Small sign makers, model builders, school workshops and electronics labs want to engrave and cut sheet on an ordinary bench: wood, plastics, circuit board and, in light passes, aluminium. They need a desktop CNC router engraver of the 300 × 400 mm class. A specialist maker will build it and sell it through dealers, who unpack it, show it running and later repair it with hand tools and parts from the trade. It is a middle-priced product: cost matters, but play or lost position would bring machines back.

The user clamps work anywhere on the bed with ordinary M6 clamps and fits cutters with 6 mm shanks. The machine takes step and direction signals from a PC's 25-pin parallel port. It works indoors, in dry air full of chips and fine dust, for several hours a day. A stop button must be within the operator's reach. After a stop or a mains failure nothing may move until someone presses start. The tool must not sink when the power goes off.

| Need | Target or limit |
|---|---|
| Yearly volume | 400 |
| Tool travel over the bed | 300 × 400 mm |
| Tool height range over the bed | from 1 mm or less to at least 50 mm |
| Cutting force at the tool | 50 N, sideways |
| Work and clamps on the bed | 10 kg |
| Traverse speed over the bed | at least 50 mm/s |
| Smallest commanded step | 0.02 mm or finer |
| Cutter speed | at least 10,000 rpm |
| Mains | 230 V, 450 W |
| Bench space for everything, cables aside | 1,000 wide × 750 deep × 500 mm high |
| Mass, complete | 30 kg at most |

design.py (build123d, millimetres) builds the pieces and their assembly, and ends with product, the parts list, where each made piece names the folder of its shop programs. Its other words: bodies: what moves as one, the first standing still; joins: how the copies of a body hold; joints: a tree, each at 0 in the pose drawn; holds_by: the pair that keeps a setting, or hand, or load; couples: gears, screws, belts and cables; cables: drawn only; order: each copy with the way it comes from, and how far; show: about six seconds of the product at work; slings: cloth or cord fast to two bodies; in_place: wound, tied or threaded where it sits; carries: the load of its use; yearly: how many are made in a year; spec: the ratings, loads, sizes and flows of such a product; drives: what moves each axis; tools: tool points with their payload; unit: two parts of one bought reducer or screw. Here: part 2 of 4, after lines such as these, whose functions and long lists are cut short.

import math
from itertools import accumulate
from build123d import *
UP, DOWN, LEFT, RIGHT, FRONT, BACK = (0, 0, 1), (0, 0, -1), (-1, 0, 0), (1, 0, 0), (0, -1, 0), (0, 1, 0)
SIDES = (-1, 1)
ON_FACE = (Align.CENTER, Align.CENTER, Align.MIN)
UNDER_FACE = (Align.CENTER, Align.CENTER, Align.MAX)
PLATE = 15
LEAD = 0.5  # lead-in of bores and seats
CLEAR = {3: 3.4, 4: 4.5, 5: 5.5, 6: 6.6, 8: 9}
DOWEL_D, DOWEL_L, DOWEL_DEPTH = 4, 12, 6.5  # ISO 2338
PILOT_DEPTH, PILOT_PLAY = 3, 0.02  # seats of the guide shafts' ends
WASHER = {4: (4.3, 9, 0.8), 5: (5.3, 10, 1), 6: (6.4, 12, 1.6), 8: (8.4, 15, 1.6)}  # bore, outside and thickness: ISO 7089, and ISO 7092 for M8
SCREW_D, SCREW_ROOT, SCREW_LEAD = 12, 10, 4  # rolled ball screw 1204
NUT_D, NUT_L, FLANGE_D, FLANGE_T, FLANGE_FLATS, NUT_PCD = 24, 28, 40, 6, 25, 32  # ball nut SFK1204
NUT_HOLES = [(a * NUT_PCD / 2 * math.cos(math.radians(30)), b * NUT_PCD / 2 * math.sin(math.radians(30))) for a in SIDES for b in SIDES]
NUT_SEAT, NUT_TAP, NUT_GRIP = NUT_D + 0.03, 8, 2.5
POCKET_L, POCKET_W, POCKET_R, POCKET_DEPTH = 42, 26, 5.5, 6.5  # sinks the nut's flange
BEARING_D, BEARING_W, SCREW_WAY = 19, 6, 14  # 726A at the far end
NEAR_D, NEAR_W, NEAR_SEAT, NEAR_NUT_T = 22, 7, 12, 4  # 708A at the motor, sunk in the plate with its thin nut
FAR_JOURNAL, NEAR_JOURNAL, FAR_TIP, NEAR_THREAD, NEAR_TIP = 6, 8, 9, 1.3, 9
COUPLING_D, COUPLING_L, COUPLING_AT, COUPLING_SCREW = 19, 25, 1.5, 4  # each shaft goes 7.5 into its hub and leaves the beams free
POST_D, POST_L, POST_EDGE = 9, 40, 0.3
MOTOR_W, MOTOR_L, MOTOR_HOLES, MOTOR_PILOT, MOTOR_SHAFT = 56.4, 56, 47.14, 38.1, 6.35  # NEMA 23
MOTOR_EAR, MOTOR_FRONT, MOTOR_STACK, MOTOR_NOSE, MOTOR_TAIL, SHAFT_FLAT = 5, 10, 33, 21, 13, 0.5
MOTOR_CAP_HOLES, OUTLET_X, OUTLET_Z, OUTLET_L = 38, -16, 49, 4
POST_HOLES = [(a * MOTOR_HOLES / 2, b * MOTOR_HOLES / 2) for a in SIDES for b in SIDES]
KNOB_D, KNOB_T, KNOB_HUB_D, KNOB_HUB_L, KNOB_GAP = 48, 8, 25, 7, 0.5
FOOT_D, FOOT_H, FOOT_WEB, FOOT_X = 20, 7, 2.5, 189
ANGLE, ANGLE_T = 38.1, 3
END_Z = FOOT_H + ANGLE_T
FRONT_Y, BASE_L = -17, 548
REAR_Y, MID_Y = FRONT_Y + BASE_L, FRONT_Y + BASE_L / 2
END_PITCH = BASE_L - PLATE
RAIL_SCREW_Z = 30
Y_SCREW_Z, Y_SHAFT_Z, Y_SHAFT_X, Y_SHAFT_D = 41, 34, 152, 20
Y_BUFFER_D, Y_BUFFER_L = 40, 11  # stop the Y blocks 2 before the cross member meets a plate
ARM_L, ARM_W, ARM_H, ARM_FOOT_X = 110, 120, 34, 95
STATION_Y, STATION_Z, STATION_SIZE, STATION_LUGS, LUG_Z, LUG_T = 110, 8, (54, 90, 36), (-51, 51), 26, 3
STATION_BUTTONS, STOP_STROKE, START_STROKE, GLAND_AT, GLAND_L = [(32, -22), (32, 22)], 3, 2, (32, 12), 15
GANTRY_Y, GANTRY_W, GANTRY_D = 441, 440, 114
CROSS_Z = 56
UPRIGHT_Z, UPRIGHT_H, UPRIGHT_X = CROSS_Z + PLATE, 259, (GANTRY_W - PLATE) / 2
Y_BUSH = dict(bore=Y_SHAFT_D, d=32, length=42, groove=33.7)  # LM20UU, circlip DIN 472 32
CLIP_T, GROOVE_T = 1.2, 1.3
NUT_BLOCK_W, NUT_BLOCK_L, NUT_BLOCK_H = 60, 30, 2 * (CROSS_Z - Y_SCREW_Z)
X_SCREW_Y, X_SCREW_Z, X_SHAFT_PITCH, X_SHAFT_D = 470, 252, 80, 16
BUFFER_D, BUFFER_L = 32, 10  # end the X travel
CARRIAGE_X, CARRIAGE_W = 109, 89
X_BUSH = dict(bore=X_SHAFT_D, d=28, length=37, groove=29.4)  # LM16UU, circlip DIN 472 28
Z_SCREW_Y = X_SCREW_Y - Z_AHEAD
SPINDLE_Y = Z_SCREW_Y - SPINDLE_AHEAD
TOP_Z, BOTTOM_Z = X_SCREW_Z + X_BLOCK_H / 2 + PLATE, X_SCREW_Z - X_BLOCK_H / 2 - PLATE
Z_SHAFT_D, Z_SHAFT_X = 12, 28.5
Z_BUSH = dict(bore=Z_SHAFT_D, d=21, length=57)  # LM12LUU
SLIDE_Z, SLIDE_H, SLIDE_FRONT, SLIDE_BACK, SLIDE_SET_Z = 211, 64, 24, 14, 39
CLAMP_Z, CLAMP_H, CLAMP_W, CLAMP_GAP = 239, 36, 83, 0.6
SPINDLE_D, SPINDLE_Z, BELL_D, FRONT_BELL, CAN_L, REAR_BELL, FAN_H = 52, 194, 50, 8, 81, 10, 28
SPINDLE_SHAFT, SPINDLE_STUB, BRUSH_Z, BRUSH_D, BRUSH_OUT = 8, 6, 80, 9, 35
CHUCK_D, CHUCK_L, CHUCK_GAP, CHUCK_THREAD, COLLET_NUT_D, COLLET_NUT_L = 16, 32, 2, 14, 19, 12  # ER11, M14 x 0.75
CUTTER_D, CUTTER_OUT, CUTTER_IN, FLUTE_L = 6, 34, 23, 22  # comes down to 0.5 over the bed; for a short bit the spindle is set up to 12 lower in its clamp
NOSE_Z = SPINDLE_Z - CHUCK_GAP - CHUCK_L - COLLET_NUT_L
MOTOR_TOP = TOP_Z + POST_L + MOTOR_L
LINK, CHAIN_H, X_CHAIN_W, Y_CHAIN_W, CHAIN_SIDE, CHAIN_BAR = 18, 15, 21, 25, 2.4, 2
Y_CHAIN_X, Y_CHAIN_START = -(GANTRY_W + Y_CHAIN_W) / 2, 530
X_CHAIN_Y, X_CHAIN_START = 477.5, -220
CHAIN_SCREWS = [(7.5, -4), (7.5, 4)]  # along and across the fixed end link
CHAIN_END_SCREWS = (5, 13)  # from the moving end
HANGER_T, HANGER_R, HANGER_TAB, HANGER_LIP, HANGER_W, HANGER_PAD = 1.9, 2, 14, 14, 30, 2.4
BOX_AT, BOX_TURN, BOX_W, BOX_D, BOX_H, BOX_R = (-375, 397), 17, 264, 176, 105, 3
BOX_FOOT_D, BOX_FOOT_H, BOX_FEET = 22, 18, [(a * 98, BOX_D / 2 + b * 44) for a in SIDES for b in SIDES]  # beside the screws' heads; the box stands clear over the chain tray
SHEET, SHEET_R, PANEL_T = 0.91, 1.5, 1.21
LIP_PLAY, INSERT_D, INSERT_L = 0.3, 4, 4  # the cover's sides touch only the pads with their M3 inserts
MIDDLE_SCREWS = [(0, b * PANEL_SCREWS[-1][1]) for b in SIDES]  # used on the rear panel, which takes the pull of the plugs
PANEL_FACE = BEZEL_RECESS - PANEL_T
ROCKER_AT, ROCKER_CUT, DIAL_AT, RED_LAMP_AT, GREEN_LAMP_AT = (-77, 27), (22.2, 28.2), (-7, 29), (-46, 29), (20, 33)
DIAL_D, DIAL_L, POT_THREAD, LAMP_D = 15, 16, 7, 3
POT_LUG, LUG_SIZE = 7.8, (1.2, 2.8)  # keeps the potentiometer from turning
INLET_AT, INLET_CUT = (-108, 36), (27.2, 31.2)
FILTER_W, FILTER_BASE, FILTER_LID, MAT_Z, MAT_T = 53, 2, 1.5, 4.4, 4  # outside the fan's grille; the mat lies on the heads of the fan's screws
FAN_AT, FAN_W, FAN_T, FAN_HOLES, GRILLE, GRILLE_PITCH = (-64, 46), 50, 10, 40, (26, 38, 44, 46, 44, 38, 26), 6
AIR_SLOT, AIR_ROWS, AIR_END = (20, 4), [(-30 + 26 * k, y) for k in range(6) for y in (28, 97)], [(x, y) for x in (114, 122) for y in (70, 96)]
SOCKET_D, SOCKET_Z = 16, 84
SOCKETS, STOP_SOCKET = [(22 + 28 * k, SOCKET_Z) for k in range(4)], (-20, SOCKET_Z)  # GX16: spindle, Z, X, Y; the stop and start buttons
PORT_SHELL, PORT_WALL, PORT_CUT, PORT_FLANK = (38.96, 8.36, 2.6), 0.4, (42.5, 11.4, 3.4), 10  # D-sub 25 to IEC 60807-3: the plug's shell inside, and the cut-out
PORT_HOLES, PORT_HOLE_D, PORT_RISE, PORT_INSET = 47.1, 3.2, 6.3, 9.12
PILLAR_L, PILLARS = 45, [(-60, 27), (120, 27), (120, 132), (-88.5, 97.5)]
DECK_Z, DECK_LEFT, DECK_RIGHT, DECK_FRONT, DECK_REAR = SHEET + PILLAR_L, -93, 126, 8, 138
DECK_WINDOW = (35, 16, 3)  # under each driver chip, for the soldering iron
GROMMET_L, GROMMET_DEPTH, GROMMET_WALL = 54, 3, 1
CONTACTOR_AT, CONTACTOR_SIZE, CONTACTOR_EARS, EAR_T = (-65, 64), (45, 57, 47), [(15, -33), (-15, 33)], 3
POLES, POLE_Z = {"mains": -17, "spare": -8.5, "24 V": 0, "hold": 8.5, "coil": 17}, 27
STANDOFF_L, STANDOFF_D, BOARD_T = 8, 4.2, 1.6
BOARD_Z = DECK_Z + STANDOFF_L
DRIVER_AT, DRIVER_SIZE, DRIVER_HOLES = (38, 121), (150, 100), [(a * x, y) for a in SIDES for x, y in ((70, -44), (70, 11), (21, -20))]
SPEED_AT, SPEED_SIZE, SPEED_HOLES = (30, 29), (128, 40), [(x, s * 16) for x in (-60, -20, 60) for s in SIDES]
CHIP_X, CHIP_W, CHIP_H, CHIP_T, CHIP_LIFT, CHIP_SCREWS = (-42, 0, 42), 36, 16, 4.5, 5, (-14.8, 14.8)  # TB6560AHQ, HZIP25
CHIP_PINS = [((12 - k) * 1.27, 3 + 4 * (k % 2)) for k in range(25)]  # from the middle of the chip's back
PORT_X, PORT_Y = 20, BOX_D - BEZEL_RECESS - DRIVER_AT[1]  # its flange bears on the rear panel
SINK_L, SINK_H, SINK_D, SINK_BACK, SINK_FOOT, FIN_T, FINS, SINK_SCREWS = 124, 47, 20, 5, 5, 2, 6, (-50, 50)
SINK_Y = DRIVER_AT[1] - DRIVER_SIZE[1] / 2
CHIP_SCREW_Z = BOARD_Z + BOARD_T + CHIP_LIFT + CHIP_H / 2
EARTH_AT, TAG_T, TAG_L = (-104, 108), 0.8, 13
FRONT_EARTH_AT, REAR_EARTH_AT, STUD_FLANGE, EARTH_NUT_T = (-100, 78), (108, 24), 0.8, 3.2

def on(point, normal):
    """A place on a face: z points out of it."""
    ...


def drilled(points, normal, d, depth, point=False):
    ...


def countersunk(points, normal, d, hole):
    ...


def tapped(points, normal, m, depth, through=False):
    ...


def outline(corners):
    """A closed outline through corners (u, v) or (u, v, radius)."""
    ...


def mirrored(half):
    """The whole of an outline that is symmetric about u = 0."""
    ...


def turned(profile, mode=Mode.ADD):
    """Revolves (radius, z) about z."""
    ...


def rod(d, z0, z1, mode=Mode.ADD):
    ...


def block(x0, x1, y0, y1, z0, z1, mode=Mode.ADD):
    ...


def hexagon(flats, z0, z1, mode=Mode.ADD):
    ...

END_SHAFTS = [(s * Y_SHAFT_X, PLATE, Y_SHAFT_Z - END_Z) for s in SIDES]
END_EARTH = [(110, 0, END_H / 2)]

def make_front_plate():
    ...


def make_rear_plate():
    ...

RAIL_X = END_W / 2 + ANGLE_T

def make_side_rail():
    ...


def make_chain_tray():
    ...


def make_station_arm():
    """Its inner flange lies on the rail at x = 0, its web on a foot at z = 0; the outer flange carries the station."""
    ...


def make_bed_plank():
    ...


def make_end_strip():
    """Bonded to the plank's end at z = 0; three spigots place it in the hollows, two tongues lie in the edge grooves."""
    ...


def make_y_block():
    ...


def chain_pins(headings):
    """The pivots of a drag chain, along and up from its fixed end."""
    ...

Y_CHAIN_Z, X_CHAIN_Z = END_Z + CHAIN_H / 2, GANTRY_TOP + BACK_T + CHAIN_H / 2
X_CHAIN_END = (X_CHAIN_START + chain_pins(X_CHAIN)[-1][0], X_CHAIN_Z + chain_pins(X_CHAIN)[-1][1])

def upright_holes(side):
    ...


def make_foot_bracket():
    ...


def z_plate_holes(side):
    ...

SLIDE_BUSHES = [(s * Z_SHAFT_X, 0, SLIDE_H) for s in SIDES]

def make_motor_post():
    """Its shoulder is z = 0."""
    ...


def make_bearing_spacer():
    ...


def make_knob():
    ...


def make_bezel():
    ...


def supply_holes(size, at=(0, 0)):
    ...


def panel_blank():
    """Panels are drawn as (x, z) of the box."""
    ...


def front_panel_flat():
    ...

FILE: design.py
def make_front_panel():
    with BuildPart() as panel:
        extrude(front_panel_flat(), PANEL_T, dir=UP)
    return panel.part


FAN_SCREWS = [(FAN_AT[0] + a * FAN_HOLES / 2, FAN_AT[1] + b * FAN_HOLES / 2) for a in SIDES for b in SIDES]
PORT_AT = (DRIVER_AT[0] + PORT_X, BOARD_Z + BOARD_T + PORT_RISE)
PORT_SCREWS = [(PORT_AT[0] + s * PORT_HOLES / 2, PORT_AT[1]) for s in SIDES]


def d_shape(width, height, radius):
    """The outline of a D-sub, wide side up."""
    top = width / 2 - radius + radius / math.tan(math.radians(45 - PORT_FLANK / 2))
    return outline(mirrored([(top - height * math.tan(math.radians(PORT_FLANK)), -height / 2, radius), (top, height / 2, radius)]))


def rear_panel_flat():
    with BuildSketch() as sketch:
        add(panel_blank())
        with Locations(INLET_AT):
            Rectangle(*INLET_CUT, mode=Mode.SUBTRACT)
        with Locations(PORT_AT):
            add(d_shape(*PORT_CUT), mode=Mode.SUBTRACT)
        with Locations(*PORT_SCREWS):
            Circle(PORT_HOLE_D / 2, mode=Mode.SUBTRACT)
        with Locations(STOP_SOCKET, *SOCKETS):
            Circle(SOCKET_D / 2 + 0.15, mode=Mode.SUBTRACT)
        with Locations(*FAN_SCREWS, *[(u, BOX_H / 2 + v) for u, v in MIDDLE_SCREWS]):
            Circle(CLEAR[3] / 2, mode=Mode.SUBTRACT)
        with Locations(REAR_EARTH_AT):
            Circle(CLEAR[4] / 2, mode=Mode.SUBTRACT)
        for row, length in enumerate(GRILLE, -(len(GRILLE) // 2)):
            with Locations((FAN_AT[0], FAN_AT[1] + row * GRILLE_PITCH)):
                SlotOverall(length, AIR_SLOT[1], mode=Mode.SUBTRACT)
    return sketch.sketch


def make_rear_panel():
    with BuildPart() as panel:
        extrude(rear_panel_flat(), PANEL_T, dir=UP)
    return panel.part


STANDOFFS = [(DRIVER_AT[0] + u, DRIVER_AT[1] + v) for u, v in DRIVER_HOLES] + [(SPEED_AT[0] + u, SPEED_AT[1] + v) for u, v in SPEED_HOLES]
SINK_FEET = [(x, -SINK_D / 2, 0) for x in SINK_SCREWS]
SINK_CHIPS = [(x + u, 0, CHIP_SCREW_Z - DECK_Z - PANEL_T) for x in CHIP_X for u in CHIP_SCREWS]
CONTACTOR_SCREWS = [(CONTACTOR_AT[0] + u, CONTACTOR_AT[1] + v) for u, v in CONTACTOR_EARS]
# The deck leaves every terminal of the supplies and the rockers open from above
DECK_OUTLINE = [(-36, DECK_FRONT), (DECK_RIGHT, DECK_FRONT), (DECK_RIGHT, 46), (100.5, 46), (100.5, 69), (DECK_RIGHT, 69), (DECK_RIGHT, DECK_REAR),
                (-62, DECK_REAR), (-62, 103), (DECK_LEFT, 103), (DECK_LEFT, 32), (-66, 32), (-66, 22), (-36, 22)]


def deck_flat():
    with BuildSketch() as sketch:
        add(outline([(x, y, 2) for x, y in DECK_OUTLINE]))
        with Locations(*[(DRIVER_AT[0] + x, SINK_Y + DECK_WINDOW[1] / 2) for x in CHIP_X]):
            RectangleRounded(*DECK_WINDOW, mode=Mode.SUBTRACT)
        with Locations(*CONTACTOR_SCREWS):
            Circle(CLEAR[4] / 2, mode=Mode.SUBTRACT)
        with Locations(*PILLARS, *[(DRIVER_AT[0] + u, SINK_Y + v) for u, v, _ in SINK_FEET]):
            Circle(CLEAR[3] / 2, mode=Mode.SUBTRACT)
        with Locations(*STANDOFFS):
            Circle(STANDOFF_D / 2, mode=Mode.SUBTRACT)
    return sketch.sketch


def make_board_deck():
    with BuildPart() as deck:
        extrude(deck_flat(), PANEL_T, dir=UP)
    return deck.part


def sink_section():
    """As (y, z): the chips bear on y = 0, the fins point forward."""
    step, corners = (SINK_H - SINK_FOOT) / FINS, [(0, 0), (0, SINK_H)]
    for k in range(FINS):
        z = SINK_H - k * step
        corners += [(-SINK_D, z, 0.5), (-SINK_D, z - FIN_T, 0.5), (-SINK_BACK, z - FIN_T, 1), (-SINK_BACK, z - step, 1)]
    return corners + [(-SINK_D, SINK_FOOT, 0.5), (-SINK_D, 0)]


def make_heat_sink():
    with BuildPart() as sink:
        extrude(Plane.YZ * outline(sink_section()), SINK_L / 2, both=True)
        tapped(SINK_FEET, DOWN, 3, SINK_FOOT, through=True)
        tapped(SINK_CHIPS, BACK, 3, SINK_BACK, through=True)
    return sink.part


def board(size, holes):
    with BuildPart() as laminate:
        Box(*size, BOARD_T, align=ON_FACE)
        drilled([(u, v, 0) for u, v in holes], DOWN, 3.2, BOARD_T)
    return laminate.part


def make_driver_board():
    return board(DRIVER_SIZE, DRIVER_HOLES + [(PORT_X + s * PORT_HOLES / 2, PORT_Y - PORT_INSET) for s in SIDES])


def make_speed_board():
    return board(SPEED_SIZE, SPEED_HOLES)


# ======== Bought: fasteners

def make_cap_screw(m, length):  # ISO 4762
    head, key = {3: (5.5, 2.5), 4: (7, 3), 5: (8.5, 4), 6: (10, 5), 8: (13, 6)}[m]
    with BuildPart() as screw:
        turned([(0, -length), (m * 0.4, -length), (m / 2, m * 0.1 - length), (m / 2, 0), (head / 2, 0), (head / 2, m * 0.9), (head / 2 - m * 0.08, m), (0, m)])
        hexagon(key, m * 0.45, m, Mode.SUBTRACT)
    return screw.part


def make_button_screw(m, length):  # ISO 7380
    head, high, key = {4: (7.6, 2.2, 2.5), 5: (9.5, 2.75, 3)}[m]
    with BuildPart() as screw:
        turned([(0, -length), (m / 2, -length), (m / 2, 0), (head / 2, 0), (head / 2, high * 0.15), (head * 0.4, high * 0.65), (head * 0.22, high), (0, high)])
        hexagon(key, high * 0.4, high, Mode.SUBTRACT)
    return screw.part


def make_pan_screw(d, length, pointed=False):  # ISO 7045, or a tapping screw
    with BuildPart() as screw:
        turned([(0, -length), (0.3 if pointed else d * 0.4, -length), (d / 2, (2.3 if pointed else 0.35) - length), (d / 2, 0), (2.78, 0), (2.78, 1.1), (1.7, 2.4), (0, 2.4)])
        block(-1.5, 1.5, -0.35, 0.35, 1.1, 2.4, Mode.SUBTRACT)
        block(-0.35, 0.35, -1.5, 1.5, 1.1, 2.4, Mode.SUBTRACT)
    return screw.part


def make_sunk_screw(length):  # ISO 10642 M3
    with BuildPart() as screw:
        turned([(0, -length), (1.5, -length), (1.5, -1.86), (3.36, 0), (0, 0)])
        hexagon(2, -1.3, 0, Mode.SUBTRACT)
    return screw.part


def make_set_screw(m, length):  # ISO 4026
    with BuildPart() as screw:
        turned([(0, -length), (m * 0.38, -length), (m / 2, m * 0.12 - length), (m / 2, 0), (0, 0)])
        hexagon(m / 2, -m * 0.4, 0, Mode.SUBTRACT)
    return screw.part


def make_nut(m, flats, high):
    with BuildPart() as nut:
        hexagon(flats, 0, high)
        turned([(m / 2, 0), (flats / 2, 0), (flats * 0.58, high / 5), (flats * 0.58, high * 0.8), (flats / 2, high), (m / 2, high)], Mode.INTERSECT)
    return nut.part


def make_lock_nut(m):  # ISO 10511
    flats, high, whole = {3: (5.5, 2.4, 4), 4: (7, 3.2, 5)}[m]
    with BuildPart() as nut:
        add(make_nut(m, flats, high))
        turned([(m / 2, high), (flats * 0.47, high), (flats * 0.4, whole), (m / 2, whole)])
    return nut.part


def make_ring(bore, d, length):
    with BuildPart() as ring:
        rod(d, 0, length)
        rod(bore, 0, length, Mode.SUBTRACT)
    return ring.part


def make_insert():
    with BuildPart() as insert:
        rod(INSERT_D, -INSERT_L, 0)
        rod(3, -INSERT_L, 0, Mode.SUBTRACT)
    return insert.part


def make_pin(d, length, edge):
    with BuildPart() as pin:
        rod(d, 0, length)
        chamfer(pin.edges().filter_by(GeomType.CIRCLE), edge)
    return pin.part


def make_circlip(bush):  # DIN 472
    with BuildPart() as clip:
        rod(bush["groove"], 0, CLIP_T)
        rod(bush["d"] - 3.5, 0, CLIP_T, Mode.SUBTRACT)
        block(-3, 3, -bush["d"], 0, 0, CLIP_T, Mode.SUBTRACT)
    return clip.part


def make_foot():
    with BuildPart() as foot:
        turned([(CLEAR[4] / 2, 0), (FOOT_D / 2, 0), (FOOT_D / 2 - 1, -FOOT_H, 1), (4.5, -FOOT_H), (4.5, -FOOT_WEB), (CLEAR[4] / 2, -FOOT_WEB)])
    return foot.part


# ======== Bought: guides and screws

SPAN = {"Y": BASE_L, "X": GANTRY_W, "Z": TOP_Z - BOTTOM_Z}  # over the outer faces of each axis's two plates
SHAFT_L = {axis: span - 2 * (PLATE - PILOT_DEPTH) for axis, span in SPAN.items()}
SHAFT = {"Y": (Y_SHAFT_D, 8), "X": (X_SHAFT_D, 6), "Z": (Z_SHAFT_D, 5)}  # diameter and end thread
SHAFT_TAP, BUSH_RING = 17, 1.5


def make_guide_shaft(axis):
    (d, m), length = SHAFT[axis], SHAFT_L[axis]
    with BuildPart() as shaft:
        Cylinder(d / 2, length)
        chamfer(shaft.edges().filter_by(GeomType.CIRCLE), LEAD)
        for s in SIDES:
            tapped([(0, 0, s * length / 2)], (0, 0, s), m, SHAFT_TAP)
    return shaft.part


def make_bush_sleeve(bush):
    """The steel sleeve with its two end rings."""
    with BuildPart() as sleeve:
        rod(bush["d"], 0, bush["length"])
        rod(bush["bore"] + 2, 0, bush["length"], Mode.SUBTRACT)
        rod(bush["d"] - 3.6, BUSH_RING, bush["length"] - BUSH_RING, Mode.SUBTRACT)
    return sleeve.part


def make_bush_cage(bush):
    """The ball cage with its lip seals."""
    with BuildPart() as cage:
        rod(bush["bore"] + 2, 0, bush["length"])
        rod(bush["d"] - 3.6, BUSH_RING, bush["length"] - BUSH_RING)
        rod(bush["bore"] + 0.04, 0, bush["length"], Mode.SUBTRACT)
    return cage.part


def ball_track(turns):
    """The rolled length of a screw, from z = 0 down."""
    r, land = SCREW_D / 2, math.radians(75)
    a, b = (r * math.cos(land), r * math.sin(land)), (r * math.cos(land), -r * math.sin(land))
    section = Face(Wire([Edge.make_three_point_arc(b, (r, 0), a), Edge.make_three_point_arc(a, (-SCREW_ROOT / 2, 0), b)]))
    turn = Solid.extrude_linear_with_rotation(section, (0, 0, 0), (0, 0, SCREW_LEAD), 360)
    flanks = [f for f in turn.faces() if f.geom_type != GeomType.PLANE]
    return Solid(Shell([section, Pos(0, 0, -turns * SCREW_LEAD) * section, *[Pos(0, 0, -k * SCREW_LEAD) * f for k in range(1, turns + 1) for f in flanks]])).fix()


def make_ball_screw(axis):
    """z = 0 is the outer face of the plate at the motor; the screw runs toward -z."""
    span, start = SPAN[axis], NEAR_SEAT + 1
    turns = int((span - start - BEARING_W - 5) / SCREW_LEAD)
    with BuildPart() as screw:
        add(Pos(0, 0, -start) * ball_track(turns))
        rod(SCREW_ROOT - 0.5, -start, -NEAR_SEAT)
        rod(NEAR_JOURNAL, -NEAR_SEAT, NEAR_THREAD)
        rod(MOTOR_SHAFT, NEAR_THREAD, NEAR_TIP)
        block(-5, 5, -5, SHAFT_FLAT - MOTOR_SHAFT / 2, NEAR_THREAD + 1, NEAR_TIP, Mode.SUBTRACT)
        rod(SCREW_ROOT - 0.5, BEARING_W + 1 - span, -start - turns * SCREW_LEAD)
        rod(FAR_JOURNAL, -span - FAR_TIP, BEARING_W + 1 - span)
    return screw.part


def make_ball_nut():
    """The flange bears on z = 0, the body points to -z."""
    with BuildPart() as nut:
        rod(FLANGE_D, 0, FLANGE_T)
        Box(FLANGE_D, FLANGE_FLATS, FLANGE_T, align=ON_FACE, mode=Mode.INTERSECT)
        rod(NUT_D, FLANGE_T - NUT_L, 0)
        rod(SCREW_D + 0.1, -NUT_L, FLANGE_T, Mode.SUBTRACT)
        drilled([(u, v, FLANGE_T) for u, v in NUT_HOLES], UP, CLEAR[3], FLANGE_T)
        drilled([(u, v, FLANGE_T) for u, v in NUT_HOLES], UP, 6, FLANGE_T - NUT_GRIP)
    return nut.part


COUPLING_SETS = [(z, normal) for z in (COUPLING_SCREW, COUPLING_L - COUPLING_SCREW) for normal in (FRONT, LEFT)]


def make_coupling():
    with BuildPart() as coupling:
        rod(COUPLING_D, 0, COUPLING_L)
        rod(MOTOR_SHAFT + 0.02, 0, COUPLING_L, Mode.SUBTRACT)
        for k in range(5):
            with Locations(Pos(0, 0, COUPLING_L / 2 + (k - 2) * 2) * Rot(0, 0, 45 + 180 * k)):
                block(-COUPLING_D, COUPLING_D, -COUPLING_D, 6, -0.25, 0.25, Mode.SUBTRACT)
        for z, normal in COUPLING_SETS:
            tapped([Vector(0, 0, z) + Vector(normal) * COUPLING_D / 2], normal, 4, COUPLING_D / 2 - 2, through=True)
    return coupling.part


# ======== Bought: steppers. The mounting face is z = 0, the body lies above it, the lead leaves toward +y.

MOTOR_CAP_Z, ROTOR_D, YOKE_D, POLE_W = MOTOR_FRONT + MOTOR_STACK, 30, 48, 6


def motor_outline(relieved=True):
    with BuildSketch() as sketch:
        RectangleRounded(MOTOR_W, MOTOR_W, 4)
        if relieved:
            with Locations(*[(u * 1.25, v * 1.25) for u, v in POST_HOLES]):
                RectangleRounded(21.5, 21.5, 4.6, mode=Mode.SUBTRACT)
    return sketch.sketch


def make_stepper_flange():
    with BuildPart() as flange:
        extrude(motor_outline(relieved=False), MOTOR_EAR)
        extrude(motor_outline(), MOTOR_FRONT)
        rod(MOTOR_PILOT, -1.6, 0)
        drilled([(u, v, 0) for u, v in POST_HOLES], DOWN, 5.2, MOTOR_EAR)
        turned([(0, -2), (4, -2), (4, 1), (9.5, 1), (9.5, 7), (12, 7), (12, 4), (YOKE_D / 2, 4), (YOKE_D / 2, MOTOR_FRONT), (0, MOTOR_FRONT)], Mode.SUBTRACT)
    return flange.part


def make_stepper_stator():  # eight poles
    with BuildPart() as stator:
        with BuildSketch(Plane.XY.offset(MOTOR_FRONT)):
            add(motor_outline())
            Circle(YOKE_D / 2, mode=Mode.SUBTRACT)
            with PolarLocations(YOKE_D / 2 - 4.5, 8):
                Rectangle(10, POLE_W)
            with PolarLocations(ROTOR_D / 2, 8):
                Rectangle(3, POLE_W + 3)
            Circle(ROTOR_D / 2 + 0.15, mode=Mode.SUBTRACT)
        extrude(amount=MOTOR_STACK)
    return stator.part


def make_stepper_winding():  # eight coils on their connecting ring
    with BuildPart() as winding:
        with Locations((0, 0, MOTOR_FRONT + MOTOR_STACK / 2)), PolarLocations(ROTOR_D / 2 + 5, 8):
            Box(5.5, POLE_W + 6, MOTOR_STACK + 8)
            Box(5.5, POLE_W, MOTOR_STACK, mode=Mode.SUBTRACT)
        turned([(18, MOTOR_CAP_Z + 4), (21, MOTOR_CAP_Z + 4), (21, MOTOR_CAP_Z + 5), (18, MOTOR_CAP_Z + 5)])
    return winding.part


MOTOR_CAP_TAPS = [(a * MOTOR_CAP_HOLES / 2, b * MOTOR_CAP_HOLES / 2, MOTOR_L) for a in SIDES for b in SIDES]


def make_stepper_cap():
    with BuildPart() as cap:
        extrude(Plane.XY.offset(MOTOR_CAP_Z) * motor_outline(), MOTOR_L - MOTOR_CAP_Z)
        fillet(cap.faces().sort_by(Axis.Z)[-1].edges(), 0.8)
        turned([(0, MOTOR_CAP_Z), (YOKE_D / 2, MOTOR_CAP_Z), (YOKE_D / 2, MOTOR_CAP_Z + 6), (12, MOTOR_CAP_Z + 6), (12, MOTOR_L - 9),
                (9.5, MOTOR_L - 9), (9.5, MOTOR_L - 3), (4, MOTOR_L - 3), (4, MOTOR_L), (0, MOTOR_L)], Mode.SUBTRACT)
        with Locations(on((OUTLET_X, MOTOR_W / 2, OUTLET_Z), BACK)):
            Cone(4.2, 3.5, OUTLET_L, align=ON_FACE)
        drilled([(*p[:2], MOTOR_L) for p in MOTOR_CAP_TAPS if p[1] > 0], UP, 3, 6)
    return cap.part


def make_stepper_bearing():
    return make_ring(MOTOR_SHAFT + 0.04, BEARING_D, BEARING_W)


def make_stepper_rotor():
    """Two cups on a magnet, and a shaft with a flat at each end."""
    mid = MOTOR_FRONT + MOTOR_STACK / 2
    with BuildPart() as rotor:
        rod(MOTOR_SHAFT, -MOTOR_NOSE, MOTOR_L + MOTOR_TAIL)
        rod(9, 7.05, MOTOR_L - 9.05)
        rod(ROTOR_D - 4, MOTOR_FRONT + 1, MOTOR_CAP_Z - 1)
        rod(ROTOR_D, MOTOR_FRONT + 0.5, mid - 1.5)
        rod(ROTOR_D, mid + 1.5, MOTOR_CAP_Z - 0.5)
        block(-5, 5, -5, SHAFT_FLAT - MOTOR_SHAFT / 2, -MOTOR_NOSE, -5, Mode.SUBTRACT)
        block(-5, 5, -5, SHAFT_FLAT - MOTOR_SHAFT / 2, MOTOR_L + 1, MOTOR_L + MOTOR_TAIL, Mode.SUBTRACT)
    return rotor.part


# ======== Bought: spindle. z = 0 is the underside of the front bell.

CAN_TOP = FRONT_BELL + CAN_L
FAN_Z = CAN_TOP + REAR_BELL + 0.7
ARMATURE_D, CAN_BORE, COMMUTATOR_D = 34, 47, 18


def make_spindle_can():
    with BuildPart() as can:
        rod(SPINDLE_D, FRONT_BELL, CAN_TOP)
        rod(CAN_BORE, FRONT_BELL, CAN_TOP, Mode.SUBTRACT)
        with BuildSketch(Plane.XY.offset(FRONT_BELL + 8)):  # two magnets
            Circle(CAN_BORE / 2)
            Circle(ARMATURE_D / 2 + 0.6, mode=Mode.SUBTRACT)
            Rectangle(SPINDLE_D, 12, mode=Mode.SUBTRACT)
        extrude(amount=50)
        for s in SIDES:
            drilled([(s * SPINDLE_D / 2, 0, BRUSH_Z)], (s, 0, 0), BRUSH_D - 2, 4)
    return can.part


def make_front_bell():
    with BuildPart() as bell:
        turned([(5, 0), (BELL_D / 2 - 1, 0), (BELL_D / 2, 1), (BELL_D / 2, FRONT_BELL), (CAN_BORE / 2, FRONT_BELL), (CAN_BORE / 2, FRONT_BELL + 2), (11, FRONT_BELL + 2), (11, 2), (5, 2)])
    return bell.part


def make_rear_bell():
    top = CAN_TOP + REAR_BELL
    with BuildPart() as bell:
        turned([(11, CAN_TOP - 2), (CAN_BORE / 2, CAN_TOP - 2), (CAN_BORE / 2, CAN_TOP), (SPINDLE_D / 2, CAN_TOP), (SPINDLE_D / 2, CAN_TOP + 3),
                (BELL_D / 2, CAN_TOP + 3.5), (BELL_D / 2, top), (5, top), (5, top - 2), (11, top - 2)])
        with Locations((0, 0, CAN_TOP + REAR_BELL / 2)), PolarLocations(17, 6):
            Cylinder(3, 2 * REAR_BELL, mode=Mode.SUBTRACT)
    return bell.part


def make_brush_post():
    """Along x, from the commutator out through the can."""
    with BuildPart() as post:
        with Locations(Rot(0, 90, 0)):
            rod(BRUSH_D - 2, COMMUTATOR_D / 2 + 0.1, SPINDLE_D / 2 + 0.1)
            rod(BRUSH_D, SPINDLE_D / 2 + 0.1, BRUSH_OUT)
            rod(BRUSH_D - 4, BRUSH_OUT - 1, BRUSH_OUT, Mode.SUBTRACT)
    return post.part


def make_armature():
    with BuildPart() as armature:
        rod(SPINDLE_SHAFT, -CHUCK_GAP - 16, FAN_Z + FAN_H + SPINDLE_STUB)
        chamfer(armature.edges().filter_by(GeomType.CIRCLE), LEAD)
        rod(11, 9.05, CAN_TOP + REAR_BELL - 9.05)
        rod(ARMATURE_D - 5, FRONT_BELL + 4, FRONT_BELL + 64)
        rod(ARMATURE_D, FRONT_BELL + 9, FRONT_BELL + 57)
        rod(COMMUTATOR_D, BRUSH_Z - 6, BRUSH_Z + 6)
    return armature.part


def make_spindle_fan():
    with BuildPart() as fan:
        turned([(SPINDLE_D / 2 - 2, 0), (SPINDLE_D / 2, 0), (SPINDLE_D / 2, FAN_H, 1), (SPINDLE_D / 2 - 7, FAN_H), (SPINDLE_D / 2 - 7, FAN_H - 2), (SPINDLE_D / 2 - 2, FAN_H - 2)])
        rod(16, 0, FAN_H - 4)
        with Locations((0, 0, FAN_H / 2 - 2)), PolarLocations(16, 8):
            Box(17, 1.2, FAN_H - 8)
        rod(SPINDLE_SHAFT, 0, FAN_H, Mode.SUBTRACT)
    return fan.part


# The chuck, collet, nut and cutter have z = 0 at the nut's face.
COLLET_L, COLLET_D, COLLET_TAIL, COLLET_BORE, CHUCK_NOSE = 17, 11.5, 7.8, CUTTER_D - 0.03, 4


def make_chuck():
    top = COLLET_NUT_L + CHUCK_L
    with BuildPart() as chuck:
        turned([(COLLET_D / 2, CHUCK_NOSE), (CHUCK_THREAD / 2, CHUCK_NOSE), (CHUCK_THREAD / 2, COLLET_NUT_L + 8), (CHUCK_D / 2, COLLET_NUT_L + 9), (CHUCK_D / 2, top), (SPINDLE_SHAFT / 2, top),
                (SPINDLE_SHAFT / 2, top - 16), (3.5, top - 16), (3.5, COLLET_L + 2), (COLLET_TAIL / 2, COLLET_L + 2), (COLLET_TAIL / 2, COLLET_L)])
        for s in SIDES:
            with Locations((0, s * (CHUCK_D / 2 + 0.5), COLLET_NUT_L + 12)):
                Box(CHUCK_D, 4, 6, mode=Mode.SUBTRACT)
    return chuck.part


def make_collet():
    with BuildPart() as collet:
        turned([(COLLET_BORE / 2, 0), (3.8, 0), (COLLET_D / 2, 3), (COLLET_D / 2, CHUCK_NOSE), (COLLET_TAIL / 2, COLLET_L), (COLLET_BORE / 2, COLLET_L)])
        Box(0.4, COLLET_D, COLLET_L - 3, align=ON_FACE, mode=Mode.SUBTRACT)
        Box(COLLET_D, 0.4, COLLET_L - 3, align=ON_FACE, mode=Mode.SUBTRACT)
    return collet.part


def make_collet_nut():
    with BuildPart() as nut:
        hexagon(17, 0, 5)
        rod(COLLET_NUT_D, 5, COLLET_NUT_L)
        turned([(3.8, 0), (8, 0), (COLLET_NUT_D / 2, 1.5), (COLLET_NUT_D / 2, COLLET_NUT_L - LEAD), (COLLET_NUT_D / 2 - LEAD, COLLET_NUT_L),
                (CHUCK_THREAD / 2, COLLET_NUT_L), (CHUCK_THREAD / 2, 3), (COLLET_D / 2, 3)], Mode.INTERSECT)
    return nut.part


def make_cutter():  # router bit 6 x 57: two straight flutes, each edge relieved behind, and a dished end
    r = CUTTER_D / 2
    tooth = [(0.8, 0), (r, 0), (r - 0.25, 1), (1, r - 0.6), (-0.8, r - 0.6)]
    with BuildPart() as cutter:
        rod(CUTTER_D, FLUTE_L - CUTTER_OUT, CUTTER_IN)
        chamfer(cutter.edges().sort_by(Axis.Z)[-1], LEAD)
        extrude(Plane.XY.offset(-CUTTER_OUT) * outline(tooth + [(-u, -v) for u, v in tooth]), FLUTE_L, dir=UP)
        turned([(0, -CUTTER_OUT), (r - 0.2, -CUTTER_OUT), (0, 0.3 - CUTTER_OUT)], Mode.SUBTRACT)
    return cutter.part


# ======== Bought: drag chains, drawn in the plane of their bend from the fixed end, with z across them

def chain_link(width, end=None):
    """Outer cheeks with the pivot's eye, inner webs that lap into the next link, and two cross bars.
    end: the "fixed" end link, or the moving one, "hung" under a hanger or screwed through its "side"."""
    r, inner, lap = CHAIN_H / 2, width / 2 - CHAIN_SIDE, CHAIN_SIDE / 2
    with BuildSketch() as cheek:
        Rectangle(LINK, CHAIN_H, align=(Align.MIN, Align.CENTER))
        Circle(r)
        if end in (None, "fixed"):
            with Locations((LINK, 0)):
                Circle(r + 0.5, mode=Mode.SUBTRACT)
                Rectangle(8, CHAIN_H, mode=Mode.SUBTRACT)
        Circle(2.6, mode=Mode.SUBTRACT)
    with BuildPart() as link:
        for s in SIDES:
            extrude(Plane.XY.offset(s * (inner + lap)) * cheek.sketch, lap, dir=(0, 0, s))
            extrude(Plane.XY.offset(s * inner) * outline([(-3, -4), (0, 0.3 - r), (LINK - 1, 0.3 - r), (LINK + 1, 0), (LINK - 1, r - 0.3), (0, r - 0.3), (-3, 4)]), lap, dir=(0, 0, s))
            if end != "fixed":
                with Locations((LINK / 2 - 1, s * (r - CHAIN_BAR / 2))):
                    Box(8, CHAIN_BAR, 2 * (inner + lap))
        ends = [LINK - u for u in CHAIN_END_SCREWS]
        if end == "fixed":
            block(2, LINK - 4, -r, CHAIN_BAR - r, -inner - lap, inner + lap)
            screws = [(u, CHAIN_BAR - r, v) for u, v in CHAIN_SCREWS]
            drilled(screws, BACK, 3, CHAIN_BAR)
            countersunk(screws, BACK, 6.72, 3)
        if end == "hung":
            pad = X_CHAIN_END[1] - MOTOR_TOP + HANGER_PAD
            block(1, LINK, pad - HANGER_PAD, pad, -inner - lap, inner + lap)
            screws = [(u, pad, 0) for u in ends]
            drilled(screws, BACK, 3, HANGER_PAD)
            countersunk(screws, BACK, 6.72, 3)
            drilled([(u, r, 0) for u in ends], BACK, 7, r - pad)
        if end == "side":
            drilled([(u, 0, -inner) for u in ends], UP, 3, CHAIN_SIDE)
            countersunk([(u, 0, -inner) for u in ends], UP, 6.72, 3)
            drilled([(u, 0, width / 2) for u in ends], UP, 7, CHAIN_SIDE)
    return link.part


def make_drag_chain(headings, width, end):
    links = [chain_link(width, "fixed"), *[chain_link(width)] * (len(headings) - 2), chain_link(width, end)]
    with BuildPart() as chain:
        add([Pos(u, v) * Rot(0, 0, a) * link for link, (u, v), a in zip(links, chain_pins(headings), headings)])
    return chain.part


TIE_BORE, TIE_W = 12.6, 2.5


def make_cable_tie():
    with BuildPart() as tie:
        rod(TIE_BORE + 2, -TIE_W / 2, TIE_W / 2)
        block(-TIE_BORE / 2 - 4, -TIE_BORE / 2, -2, 2, -2.2, 2.2)
        rod(TIE_BORE, -TIE_W, TIE_W, Mode.SUBTRACT)
    return tie.part


# ======== Bought: the stop and start buttons. The station's side lies on x = 0, each button has z = 0 on its lid.

def make_station():
    w, length, high = STATION_SIZE
    with BuildPart() as station:
        block(0, w, -length / 2, length / 2, 0, high)
        fillet(station.edges().filter_by(Axis.Z).group_by(Axis.X)[-1], 5)
        block(0, LUG_T, STATION_LUGS[0] - 6, STATION_LUGS[1] + 6, LUG_Z - 6, LUG_Z + 6)
        drilled([(0, v, LUG_Z) for v in STATION_LUGS], LEFT, CLEAR[4], LUG_T)
        with Locations(*[(u, v, high) for u, v in STATION_BUTTONS]):
            rod(20, 0, 5)
            rod(8.05, -8, 5, Mode.SUBTRACT)
        with Locations(on((GLAND_AT[0], length / 2, GLAND_AT[1]), BACK)):
            Cone(7.5, 6, GLAND_L, align=ON_FACE)
    return station.part


def make_button(d, stroke, high, edge):
    with BuildPart() as button:
        turned([(0, -4), (4, -4), (4, 5 + stroke), (d / 2, 5 + stroke), (d / 2, high, edge), (0, high)])
    return button.part


# ======== Bought: parts of the control box. Panel parts have z = 0 on the panel's outer face and their body below.

def make_box_foot():
    with BuildPart() as foot:
        turned([(0, 0), (BOX_FOOT_D / 2, 0), (BOX_FOOT_D / 2 - 2, -BOX_FOOT_H, 1.5), (0, -BOX_FOOT_H)])
    return foot.part


# The end and the place across of each screw terminal
TERMINALS = {24: {"L": (-1, -19), "N": (-1, -9.5), "PE": (-1, 0), "-": (-1, 9.5), "+": (-1, 19)},
             48: {"L": (-1, -9.5), "N": (-1, 0), "PE": (-1, 9.5), "-": (1, -9.5), "+": (1, 0)}}


def make_supply(size, terminals):
    """Closed switching supply, with a step for its terminals."""
    length, width, high = size
    with BuildPart() as supply:
        Box(*size, align=ON_FACE)
        with Locations(*[(end * (length / 2 - 6), 0, 14) for end in {end for end, _ in terminals.values()}]):
            Box(12, width, high, align=ON_FACE, mode=Mode.SUBTRACT)
        with Locations(*[(end * (length / 2 - 6), y, 14) for end, y in terminals.values()]):
            Cylinder(3, 2, align=ON_FACE)
        drilled([(u, v, 0) for u, v in supply_holes(size)], DOWN, 3, 6)
    return supply.part


def make_contactor():
    """Wires enter at both ends; their screws are turned from above."""
    w, length, high = CONTACTOR_SIZE
    with BuildPart() as contactor:
        Box(w, length, POLE_Z + 7, align=ON_FACE)
        Box(w, length - 24, high, align=ON_FACE)
        with Locations(*CONTACTOR_EARS):
            Box(9, 10, EAR_T, align=ON_FACE)
        drilled([(u, v, 0) for u, v in CONTACTOR_EARS], DOWN, CLEAR[4], EAR_T)
        for s in SIDES:
            drilled([(x, s * (length / 2 - 6), POLE_Z + 7) for x in POLES.values()], UP, 6, 2)
            drilled([(x, s * length / 2, POLE_Z) for x in POLES.values()], (0, s, 0), 5, 1)
    return contactor.part


def make_earth_tag():
    with BuildPart() as tag:
        block(-TAG_L, 0, -2.5, 2.5, 0, TAG_T)
        rod(9, 0, TAG_T)
        rod(4.3, 0, TAG_T, Mode.SUBTRACT)
    return tag.part


def make_weld_stud():  # ISO 13918 PT M4 x 8
    with BuildPart() as stud:
        rod(5.5, 0, STUD_FLANGE)
        rod(4, 0, 8)
    return stud.part


def make_edge_grommet():
    """A channel along y over a sheet's edge at x = 0."""
    with BuildPart() as strip:
        block(-GROMMET_WALL, GROMMET_DEPTH, -GROMMET_L / 2, GROMMET_L / 2, -GROMMET_WALL, PANEL_T + GROMMET_WALL)
        fillet(strip.edges().filter_by(Axis.Y).group_by(Axis.X)[0], GROMMET_WALL)
        block(0, GROMMET_DEPTH, -GROMMET_L / 2, GROMMET_L / 2, 0, PANEL_T, Mode.SUBTRACT)
    return strip.part


def make_pillar():
    with BuildPart() as pillar:
        hexagon(5.5, 0, PILLAR_L)
        rod(3, 0, PILLAR_L, Mode.SUBTRACT)
    return pillar.part


def snap_body(cut, depth):
    """A panel part's body with a barb above and below."""
    Box(cut[0] - 0.4, cut[1] - 0.4, depth, align=UNDER_FACE)
    for s in SIDES:
        extrude(Plane.YZ * outline([(s * (cut[1] / 2 - 1), -PANEL_T), (s * (cut[1] / 2 + 0.5), -PANEL_T), (s * (cut[1] / 2 - 1), -9)]), 4, both=True)


ROCKER_X, ROCKER_TILT, ROCKER_DEPTH, ROCKER_TABS = (-5, 5), 12, 20, 7


def make_switch_body():
    with BuildPart() as body:
        snap_body(ROCKER_CUT, ROCKER_DEPTH - 5)
        with BuildSketch():
            RectangleRounded(ROCKER_CUT[0] + 4, ROCKER_CUT[1] + 4, 1)
        extrude(amount=2.5, taper=12)
        with Locations(*[(x, 0, -7) for x in ROCKER_X]):
            Box(9.2, 23, 10, align=ON_FACE, mode=Mode.SUBTRACT)
        with Locations(*[(x, s * ROCKER_TABS, 5 - ROCKER_DEPTH) for x in ROCKER_X for s in SIDES]):
            Box(4.8, 0.8, 5, align=UNDER_FACE)
        drilled([(-10.2, 0, 0)], LEFT, 2.05, 20.4)
    return body.part

def make_rocker():
    with BuildPart() as rocker:
        extrude(Plane.YZ * outline([(-10.5, -2), (10.5, -2), (9.5, 6, 0.8), (0, 4.5, 20), (-9.5, 6, 0.8)]), 4.5, both=True)
        Cylinder(1, 9.6, rotation=(0, 90, 0))
    return rocker.part


def make_pot_body():
    with BuildPart() as pot:
        rod(17, -PANEL_T - 9, -PANEL_T)
        with Locations((POT_LUG, 0, -PANEL_T - 1)):
            Box(*LUG_SIZE, 3, align=ON_FACE)
        rod(POT_THREAD, -PANEL_T, 4)
        block(-7, 7, -13, -6, -PANEL_T - 4, -PANEL_T - 2.5)
        rod(6.05, -PANEL_T - 4, 4, Mode.SUBTRACT)
        rod(12.1, -PANEL_T - 6.05, -PANEL_T - 3.95, Mode.SUBTRACT)
    return pot.part


def make_pot_shaft():
    with BuildPart() as shaft:
        rod(12, -PANEL_T - 6, -PANEL_T - 4)
        rod(6, -PANEL_T - 4, 14)
        block(-3, 3, -3, -1.5, 6, 14, Mode.SUBTRACT)
    return shaft.part


def make_dial():
    with BuildPart() as dial:
        turned([(6.2, 1), (DIAL_D / 2, 1), (DIAL_D / 2 - 0.4, DIAL_L + 0.4), (DIAL_D / 2 - 1, DIAL_L + 1), (DIAL_D / 2 - 1.5, DIAL_L + 1),
                (DIAL_D / 2 - 1.5, DIAL_L + 0.7), (0, DIAL_L + 0.7), (0, 14), (3, 14), (3, 4.5), (6.2, 4.5)])
        block(-3, 3, -3, -1.5, 6, 14)
        with Locations((0, 0, 4)), PolarLocations(DIAL_D / 2, 16):
            Cylinder(0.6, DIAL_L, align=ON_FACE, mode=Mode.SUBTRACT)
        block(-0.3, 0.3, 1, DIAL_D / 2, DIAL_L + 0.4, DIAL_L + 1, Mode.SUBTRACT)
    return dial.part


def make_lamp():  # LED 3
    with BuildPart() as lamp:
        turned([(0, 0), (1.9, 0), (1.9, 1), (1.5, 1), (1.5, 5.16, 1.4), (0, 5.16)])
        for s in SIDES:
            block(s * 1.27 - 0.25, s * 1.27 + 0.25, -0.25, 0.25, -4, 0)
    return lamp.part


INLET_DEPTH, INLET_TABS = 22, {"L": (-7, -4), "N": (7, -4), "PE": (0, 6)}


def make_inlet():  # IEC 60320 C14 with a fuse drawer
    with BuildPart() as inlet:
        snap_body(INLET_CUT, INLET_DEPTH - 5)
        Box(INLET_CUT[0] + 3, INLET_CUT[1] + 3, 2, align=ON_FACE)
        extrude(Plane.XY.offset(2) * outline(mirrored([(12, -3), (12, 8), (7, 13)])), 15, dir=DOWN, mode=Mode.SUBTRACT)
        with Locations((-7, 3, -13), (7, 3, -13), (0, 7, -13)):
            Box(2, 4, 12, align=ON_FACE)
        block(-10, 10, -13, -6, 2, 2.8)
        with Locations(*[(u, v, 5 - INLET_DEPTH) for u, v in INLET_TABS.values()]):
            Box(4.8, 0.8, 5, align=UNDER_FACE)
    return inlet.part


SOCKET_DEPTH, PLUG_OUT = 11, 36


def make_socket():
    with BuildPart() as socket:
        rod(19, 0, 2)
        rod(SOCKET_D, 3 - SOCKET_DEPTH, 8)
        rod(12.5, 1, 8, Mode.SUBTRACT)
        rod(11, -SOCKET_DEPTH, 3 - SOCKET_DEPTH)
    return socket.part


def make_plug():
    with BuildPart() as plug:
        turned([(0, 1), (6.2, 1), (6.2, 8), (SOCKET_D / 2, 8), (SOCKET_D / 2, 3), (9.2, 3), (9.2, 12), (7.5, 12), (7.5, 25), (5, 30), (5, PLUG_OUT), (0, PLUG_OUT)])
        block(-7.5, 7.5, -2.5, 2.5, 30.5, PLUG_OUT - 0.5)
    return plug.part


def make_filter_frame():
    """Lies on the rear panel, under the heads of the fan's screws."""
    with BuildPart() as frame:
        with BuildSketch():
            RectangleRounded(FAN_W, FAN_W, 3)
            Circle(FAN_W / 2 - 2, mode=Mode.SUBTRACT)
            with GridLocations(FAN_HOLES, FAN_HOLES, 2, 2):
                Circle(CLEAR[3] / 2, mode=Mode.SUBTRACT)
        extrude(amount=FILTER_BASE)
    return frame.part


def make_filter_mat():
    with BuildPart() as mat:
        with BuildSketch():
            RectangleRounded(FAN_W, FAN_W, 3)
        extrude(amount=MAT_T)
    return mat.part


def make_filter_lid():
    """Snaps over the frame and holds the mat."""
    with BuildPart() as lid:
        with BuildSketch():
            RectangleRounded(FILTER_W, FILTER_W, 4.5)
        extrude(amount=MAT_Z + MAT_T + FILTER_LID)
        with BuildSketch():
            RectangleRounded(FAN_W, FAN_W, 3)
        extrude(amount=MAT_Z + MAT_T, mode=Mode.SUBTRACT)
        with BuildSketch(Plane.XY.offset(MAT_Z + MAT_T)):
            with GridLocations(0, GRILLE_PITCH, 1, len(GRILLE)):
                SlotOverall(FAN_W - 6, AIR_SLOT[1])
        extrude(amount=FILTER_LID, mode=Mode.SUBTRACT)
    return lid.part


def make_fan():
    """Stands on z = 0, the side of its struts, where the air leaves it: into the box."""
    with BuildPart() as fan:
        with BuildSketch():
            RectangleRounded(FAN_W, FAN_W, 3)
            Circle(FAN_W / 2 - 1, mode=Mode.SUBTRACT)
            Circle(12)
            with GridLocations(FAN_HOLES, FAN_HOLES, 2, 2):
                Circle(CLEAR[3] / 2, mode=Mode.SUBTRACT)
        extrude(amount=FAN_T)
        Box(FAN_W - 1, 2, 1.5, align=ON_FACE)
        for k in range(7):
            with Locations(Rot(0, 0, k * 360 / 7) * Pos(16.5, 0, 6) * Rot(35, 0, 0)):
                Box(12, 10, 0.8)
    return fan.part


def make_port():
    """The face of its flange is z = 0; it stands on the board at y = -PORT_RISE."""
    width, height, radius = PORT_SHELL
    with BuildPart() as port:
        block(-26.5, 26.5, -PORT_RISE, PORT_RISE, -4, 0)
        block(-26.5, 26.5, -PORT_RISE, 2 - PORT_RISE, -12.4, -4)
        block(-19.5, 19.5, -PORT_RISE, 4, -12.4, -4)
        extrude(d_shape(width + 2 * PORT_WALL, height + 2 * PORT_WALL, radius + PORT_WALL), 6, dir=UP)
        extrude(d_shape(*PORT_SHELL), 6, dir=UP, mode=Mode.SUBTRACT)
        with Locations(*[((k - 12) * 1.385, 1.42 - 2.84 * (k % 2)) for k in range(25)]):
            Cylinder(0.5, 5, align=ON_FACE)
        drilled([(s * PORT_HOLES / 2, 0, 0) for s in SIDES], UP, 3, 4)
    return port.part


def make_jack_screw():
    with BuildPart() as screw:
        hexagon(4.75, 0, 4.8)
        rod(3, -6, 0)
        rod(2.5, 1, 4.8, Mode.SUBTRACT)
    return screw.part


def make_driver_chip():
    """Its back is y = 0; its leads stand on the board at z = 0."""
    with BuildPart() as chip:
        block(-CHIP_W / 2, CHIP_W / 2, 0, CHIP_T, CHIP_LIFT, CHIP_LIFT + CHIP_H)
        with Locations(*CHIP_PINS):
            Box(0.5, 0.4, CHIP_LIFT + 0.4, align=ON_FACE)
        with Locations(*[(u, v - 1.5, CHIP_LIFT) for u, v in CHIP_PINS if v > CHIP_T]):
            Box(0.5, 3, 0.4, align=ON_FACE)
        drilled([(u, 0, CHIP_LIFT + CHIP_H / 2) for u in CHIP_SCREWS], FRONT, 3.2, CHIP_T)
    return chip.part


# ======== Places

# Each drive's frame lies in the outer face of the plate at its motor, with z toward the motor: Y, X, Z.
DRIVE = {"Y": Plane((0, REAR_Y, Y_SCREW_Z), x_dir=LEFT, z_dir=BACK).location,
         "X": Plane((-GANTRY_W / 2, X_SCREW_Y, X_SCREW_Z), x_dir=BACK, z_dir=LEFT).location,
         "Z": Pos(CARRIAGE_X, Z_SCREW_Y, TOP_Z)}
DRIVES = list(DRIVE.values())
MOTORS = [d * Pos(0, 0, POST_L) for d in DRIVES]
FAR_ENDS = [DRIVE[a] * Pos(0, 0, -SPAN[a]) for a in DRIVE]
KNOBS = [m * Pos(0, 0, MOTOR_L + KNOB_GAP) for m in MOTORS]
END_PLATES = [Pos(0, FRONT_Y, END_Z), Pos(0, REAR_Y, END_Z) * Rot(0, 0, 180)]
CROSS = Pos(0, GANTRY_Y, CROSS_Z)
UPRIGHTS = {s: Pos(s * UPRIGHT_X, GANTRY_Y, UPRIGHT_Z) for s in SIDES}
X_BLOCK = Pos(CARRIAGE_X, X_SCREW_Y, X_SCREW_Z)
Z_PLATES = {1: DRIVE["Z"], -1: Pos(CARRIAGE_X, Z_SCREW_Y, BOTTOM_Z)}
SLIDE = Pos(CARRIAGE_X, Z_SCREW_Y, SLIDE_Z)
CLAMP = Pos(CARRIAGE_X, SPINDLE_Y, CLAMP_Z)
SPINDLE = Pos(CARRIAGE_X, SPINDLE_Y, SPINDLE_Z)
NOSE = Pos(CARRIAGE_X, SPINDLE_Y, NOSE_Z)
HANGER = Pos(CARRIAGE_X, Z_SCREW_Y, MOTOR_TOP)
BALL_NUTS = [Plane((0, GANTRY_Y + NUT_BLOCK_L / 2, Y_SCREW_Z), x_dir=RIGHT, z_dir=BACK).location,
             X_BLOCK * Plane((CARRIAGE_W / 2 - POCKET_DEPTH, 0, 0), x_dir=UP, z_dir=RIGHT).location,
             SLIDE * Pos(0, 0, POCKET_DEPTH) * Rot(180, 0, 0)]
Y_SEATS = [on((a * Y_SHAFT_X, GANTRY_Y, Y_SHAFT_Z), (0, b, 0)) for b in SIDES for a in SIDES]
X_SEATS = [X_BLOCK * on((0, 0, a * X_SHAFT_PITCH / 2), (b, 0, 0)) for b in SIDES for a in SIDES]
Z_SEATS = [SLIDE * Pos(x, y, z - Z_BUSH["length"]) for x, y, z in SLIDE_BUSHES]
Y_CHAIN_AT = Plane((Y_CHAIN_X, Y_CHAIN_START, Y_CHAIN_Z), x_dir=FRONT, z_dir=LEFT).location
X_CHAIN_AT = Plane((X_CHAIN_START, X_CHAIN_Y, X_CHAIN_Z), x_dir=RIGHT, z_dir=FRONT).location
TIE = Plane((66, 464, 385), x_dir=(5, -12, 0), z_dir=(-12, -5, -10)).location
ARM = Pos(RAIL_X, STATION_Y, FOOT_H)
FEET = [(a * FOOT_X, MID_Y + b * END_PITCH / 2) for a in SIDES for b in SIDES] + [(RAIL_X + ARM_FOOT_X, STATION_Y)]  # the last under the arm
STATION = Pos(RAIL_X + ARM_L, STATION_Y, STATION_Z)
BUTTONS = [STATION * Pos(u, v, STATION_SIZE[2]) for u, v in STATION_BUTTONS]
BOX = Pos(*BOX_AT, BOX_FOOT_H) * Rot(0, 0, BOX_TURN)
BEZELS = [BOX * Plane((0, 0, BOX_H / 2), x_dir=LEFT, z_dir=BACK).location, BOX * Plane((0, BOX_D, BOX_H / 2), x_dir=RIGHT, z_dir=FRONT).location]


def on_front(at, out=0):
    return BOX * Plane((at[0], PANEL_FACE - out, at[1]), x_dir=RIGHT, z_dir=FRONT).location


def on_rear(at, out=0):
    return BOX * Plane((at[0], BOX_D - PANEL_FACE + out, at[1]), x_dir=LEFT, z_dir=BACK).location


# The inlet's earth lies first on the base's stud, under a nut of its own. Cover, panels and machine each have a lead and a bare spot
WELD_STUDS = [BOX * Plane((*EARTH_AT, BOX_H - SHEET), x_dir=RIGHT, z_dir=DOWN).location, on_front(FRONT_EARTH_AT, -PANEL_T) * Rot(180, 0, 0)]
TAGS = {"inlet": BOX * Pos(*EARTH_AT, SHEET) * Rot(0, 0, -90),
        **{name: BOX * Pos(*EARTH_AT, SHEET + EARTH_NUT_T + k * TAG_T) * Rot(0, 0, turn) for k, (name, turn) in enumerate((("to supplies", 180), ("to rear", -135), ("to shell", 0)), 1)},
        **{name: stud * Pos(0, 0, STUD_FLANGE) for name, stud in zip(("cover", "front"), WELD_STUDS)},
        "rear": on_rear(REAR_EARTH_AT, -PANEL_T) * Rot(180, 0, 180),
        "to machine": on_rear(REAR_EARTH_AT) * Rot(0, 0, 90),
        "machine": END_PLATES[1] * Plane(END_EARTH[0], x_dir=UP, z_dir=FRONT).location}


def heads(place, points, normal, lift=0):
    """Where screws' heads bear: lift above the face with these holes."""
    return [place * on(Vector(p) + Vector(normal) * lift, normal) for p in points]


# Where the washers lie, under the screws of the shafts and the angles
WASHERS = {"Y shaft": [p for plate in END_PLATES for p in heads(plate, END_SHAFTS, FRONT, PLATE)],
           "X shaft": [p for s in SIDES for p in heads(UPRIGHTS[s], upright_holes(s)["shafts"], (s, 0, 0), PLATE)],
           "Z shaft": [p for s in (1, -1) for p in heads(Z_PLATES[s], z_plate_holes(s)["shafts"], (0, 0, s), PLATE)],
           "Tray": [on((-RAIL_X - ANGLE_T, MID_Y + s * END_PITCH / 2, RAIL_SCREW_Z), LEFT) for s in SIDES],
           "Rail": [on((RAIL_X, MID_Y + s * END_PITCH / 2, RAIL_SCREW_Z), RIGHT) for s in SIDES]}


def on_washers(name, m):
    return [p * Pos(0, 0, WASHER[m][2]) for p in WASHERS[name]]


def set_screw_at(z, normal, length):
    """A set screw down on a motor shaft: on its flat from the front, on its round from the side."""
    return on(Vector(0, 0, z) + Vector(normal) * (MOTOR_SHAFT / 2 - SHAFT_FLAT * (normal == FRONT) + length), normal)


def spot(place, x=0, y=0, z=0):
    return [round(v, 3) for v in (place * Pos(x, y, z)).position]


def way(place, direction):
    return [round(b - a, 3) for a, b in zip(spot(place), spot(place, *direction))]


if __name__ == "__main__":
    m3x6, m3x8, m4x12, m4x16, m4x20 = make_cap_screw(3, 6), make_cap_screw(3, 8), make_cap_screw(4, 12), make_cap_screw(4, 16), make_cap_screw(4, 20)
    m5x16, m5x20, m5x25 = make_cap_screw(5, 16), make_cap_screw(5, 20), make_cap_screw(5, 25)
    m6x25, m6x30, m8x25 = make_cap_screw(6, 25), make_cap_screw(6, 30), make_cap_screw(8, 25)
    button4, button5, sunk5, sunk8, set6, set8 = make_button_screw(4, 10), make_button_screw(5, 16), make_sunk_screw(5), make_sunk_screw(8), make_set_screw(4, 6), make_set_screw(4, 8)
    pan6, pan8, tapping = make_pan_screw(3, 6), make_pan_screw(3, 8), make_pan_screw(2.9, 9.5, pointed=True)
    dowel, thin_nut, fine_nut, panel_nut, earth_nut = make_pin(DOWEL_D, DOWEL_L, 0.4), make_nut(6, 10, 3), make_nut(NEAR_JOURNAL, 13, NEAR_NUT_T), make_nut(SOCKET_D, 19, 3), make_lock_nut(4)
    rail, foot, plank, strip, y_block, bracket = make_side_rail(), make_foot(), make_bed_plank(), make_end_strip(), make_y_block(), make_foot_bracket()
    y_shaft, x_shaft, z_shaft = (make_guide_shaft(axis) for axis in "YXZ")
    y_sleeve, x_sleeve, z_sleeve = (make_bush_sleeve(bush) for bush in (Y_BUSH, X_BUSH, Z_BUSH))
    y_cage, x_cage, z_cage = (make_bush_cage(bush) for bush in (Y_BUSH, X_BUSH, Z_BUSH))
    y_clip, x_clip, ball_nut = make_circlip(Y_BUSH), make_circlip(X_BUSH), make_ball_nut()
    far_inner, far_outer = make_ring(FAR_JOURNAL, 10.2, BEARING_W), make_ring(10.8, BEARING_D, BEARING_W)
    near_inner, near_outer = make_ring(NEAR_JOURNAL, 12.5, NEAR_W), make_ring(13.1, NEAR_D, NEAR_W)
    spacer, coupling, post, knob = make_bearing_spacer(), make_coupling(), make_motor_post(), make_knob()
    flange, stator, winding, motor_cap, motor_bearing, rotor = make_stepper_flange(), make_stepper_stator(), make_stepper_winding(), make_stepper_cap(), make_stepper_bearing(), make_stepper_rotor()
    spindle_bearing, brush_post = make_ring(SPINDLE_SHAFT + 0.04, 22, 7), make_brush_post()
    bezel, box_foot, pillar, standoff, chip = make_bezel(), make_box_foot(), make_pillar(), make_ring(3, STANDOFF_D, STANDOFF_L), make_driver_chip()
    buffer, small_nut, weld_stud, earth_tag = make_ring(X_SHAFT_D - 0.3, BUFFER_D, BUFFER_L), make_lock_nut(3), make_weld_stud(), make_earth_tag()
    button12, sunk10, pan5, pan20, insert = make_button_screw(4, 12), make_sunk_screw(10), make_pan_screw(3, 5), make_pan_screw(3, 20), make_insert()
    y_buffer, washer = make_ring(Y_SHAFT_D - 0.3, Y_BUFFER_D, Y_BUFFER_L), {m: make_ring(*sizes) for m, sizes in WASHER.items()}
    rocker, lamp, socket, plug, jack_screw = make_rocker(), make_lamp(), make_socket(), make_plug(), make_jack_screw()

    assembly = Compound(children=[
        END_PLATES[0] * make_front_plate(),  # Front plate-1
        END_PLATES[1] * make_rear_plate(),  # Rear plate-1
        *[Pos(s * RAIL_X, MID_Y, FOOT_H) * Rot(0, 0, 90 + 90 * s) * rail for s in SIDES],  # Side rail
        Pos(-RAIL_X, MID_Y, FOOT_H) * Rot(0, 0, 180) * make_chain_tray(),  # Chain tray-1
        *[p * washer[4] for p in WASHERS["Tray"]],  # Tray washer
        *[p * m4x16 for p in on_washers("Tray", 4)],  # Tray screw
        *[p * washer[4] for p in WASHERS["Rail"]],  # Rail washer
        *[p * m4x12 for p in on_washers("Rail", 4)],  # Rail screw
        ARM * make_station_arm(),  # Station arm-1
        *[on((RAIL_X + HANGER_T, STATION_Y + v, STATION_Z + LUG_Z), RIGHT) * button12 for v in STATION_LUGS],  # Arm screw
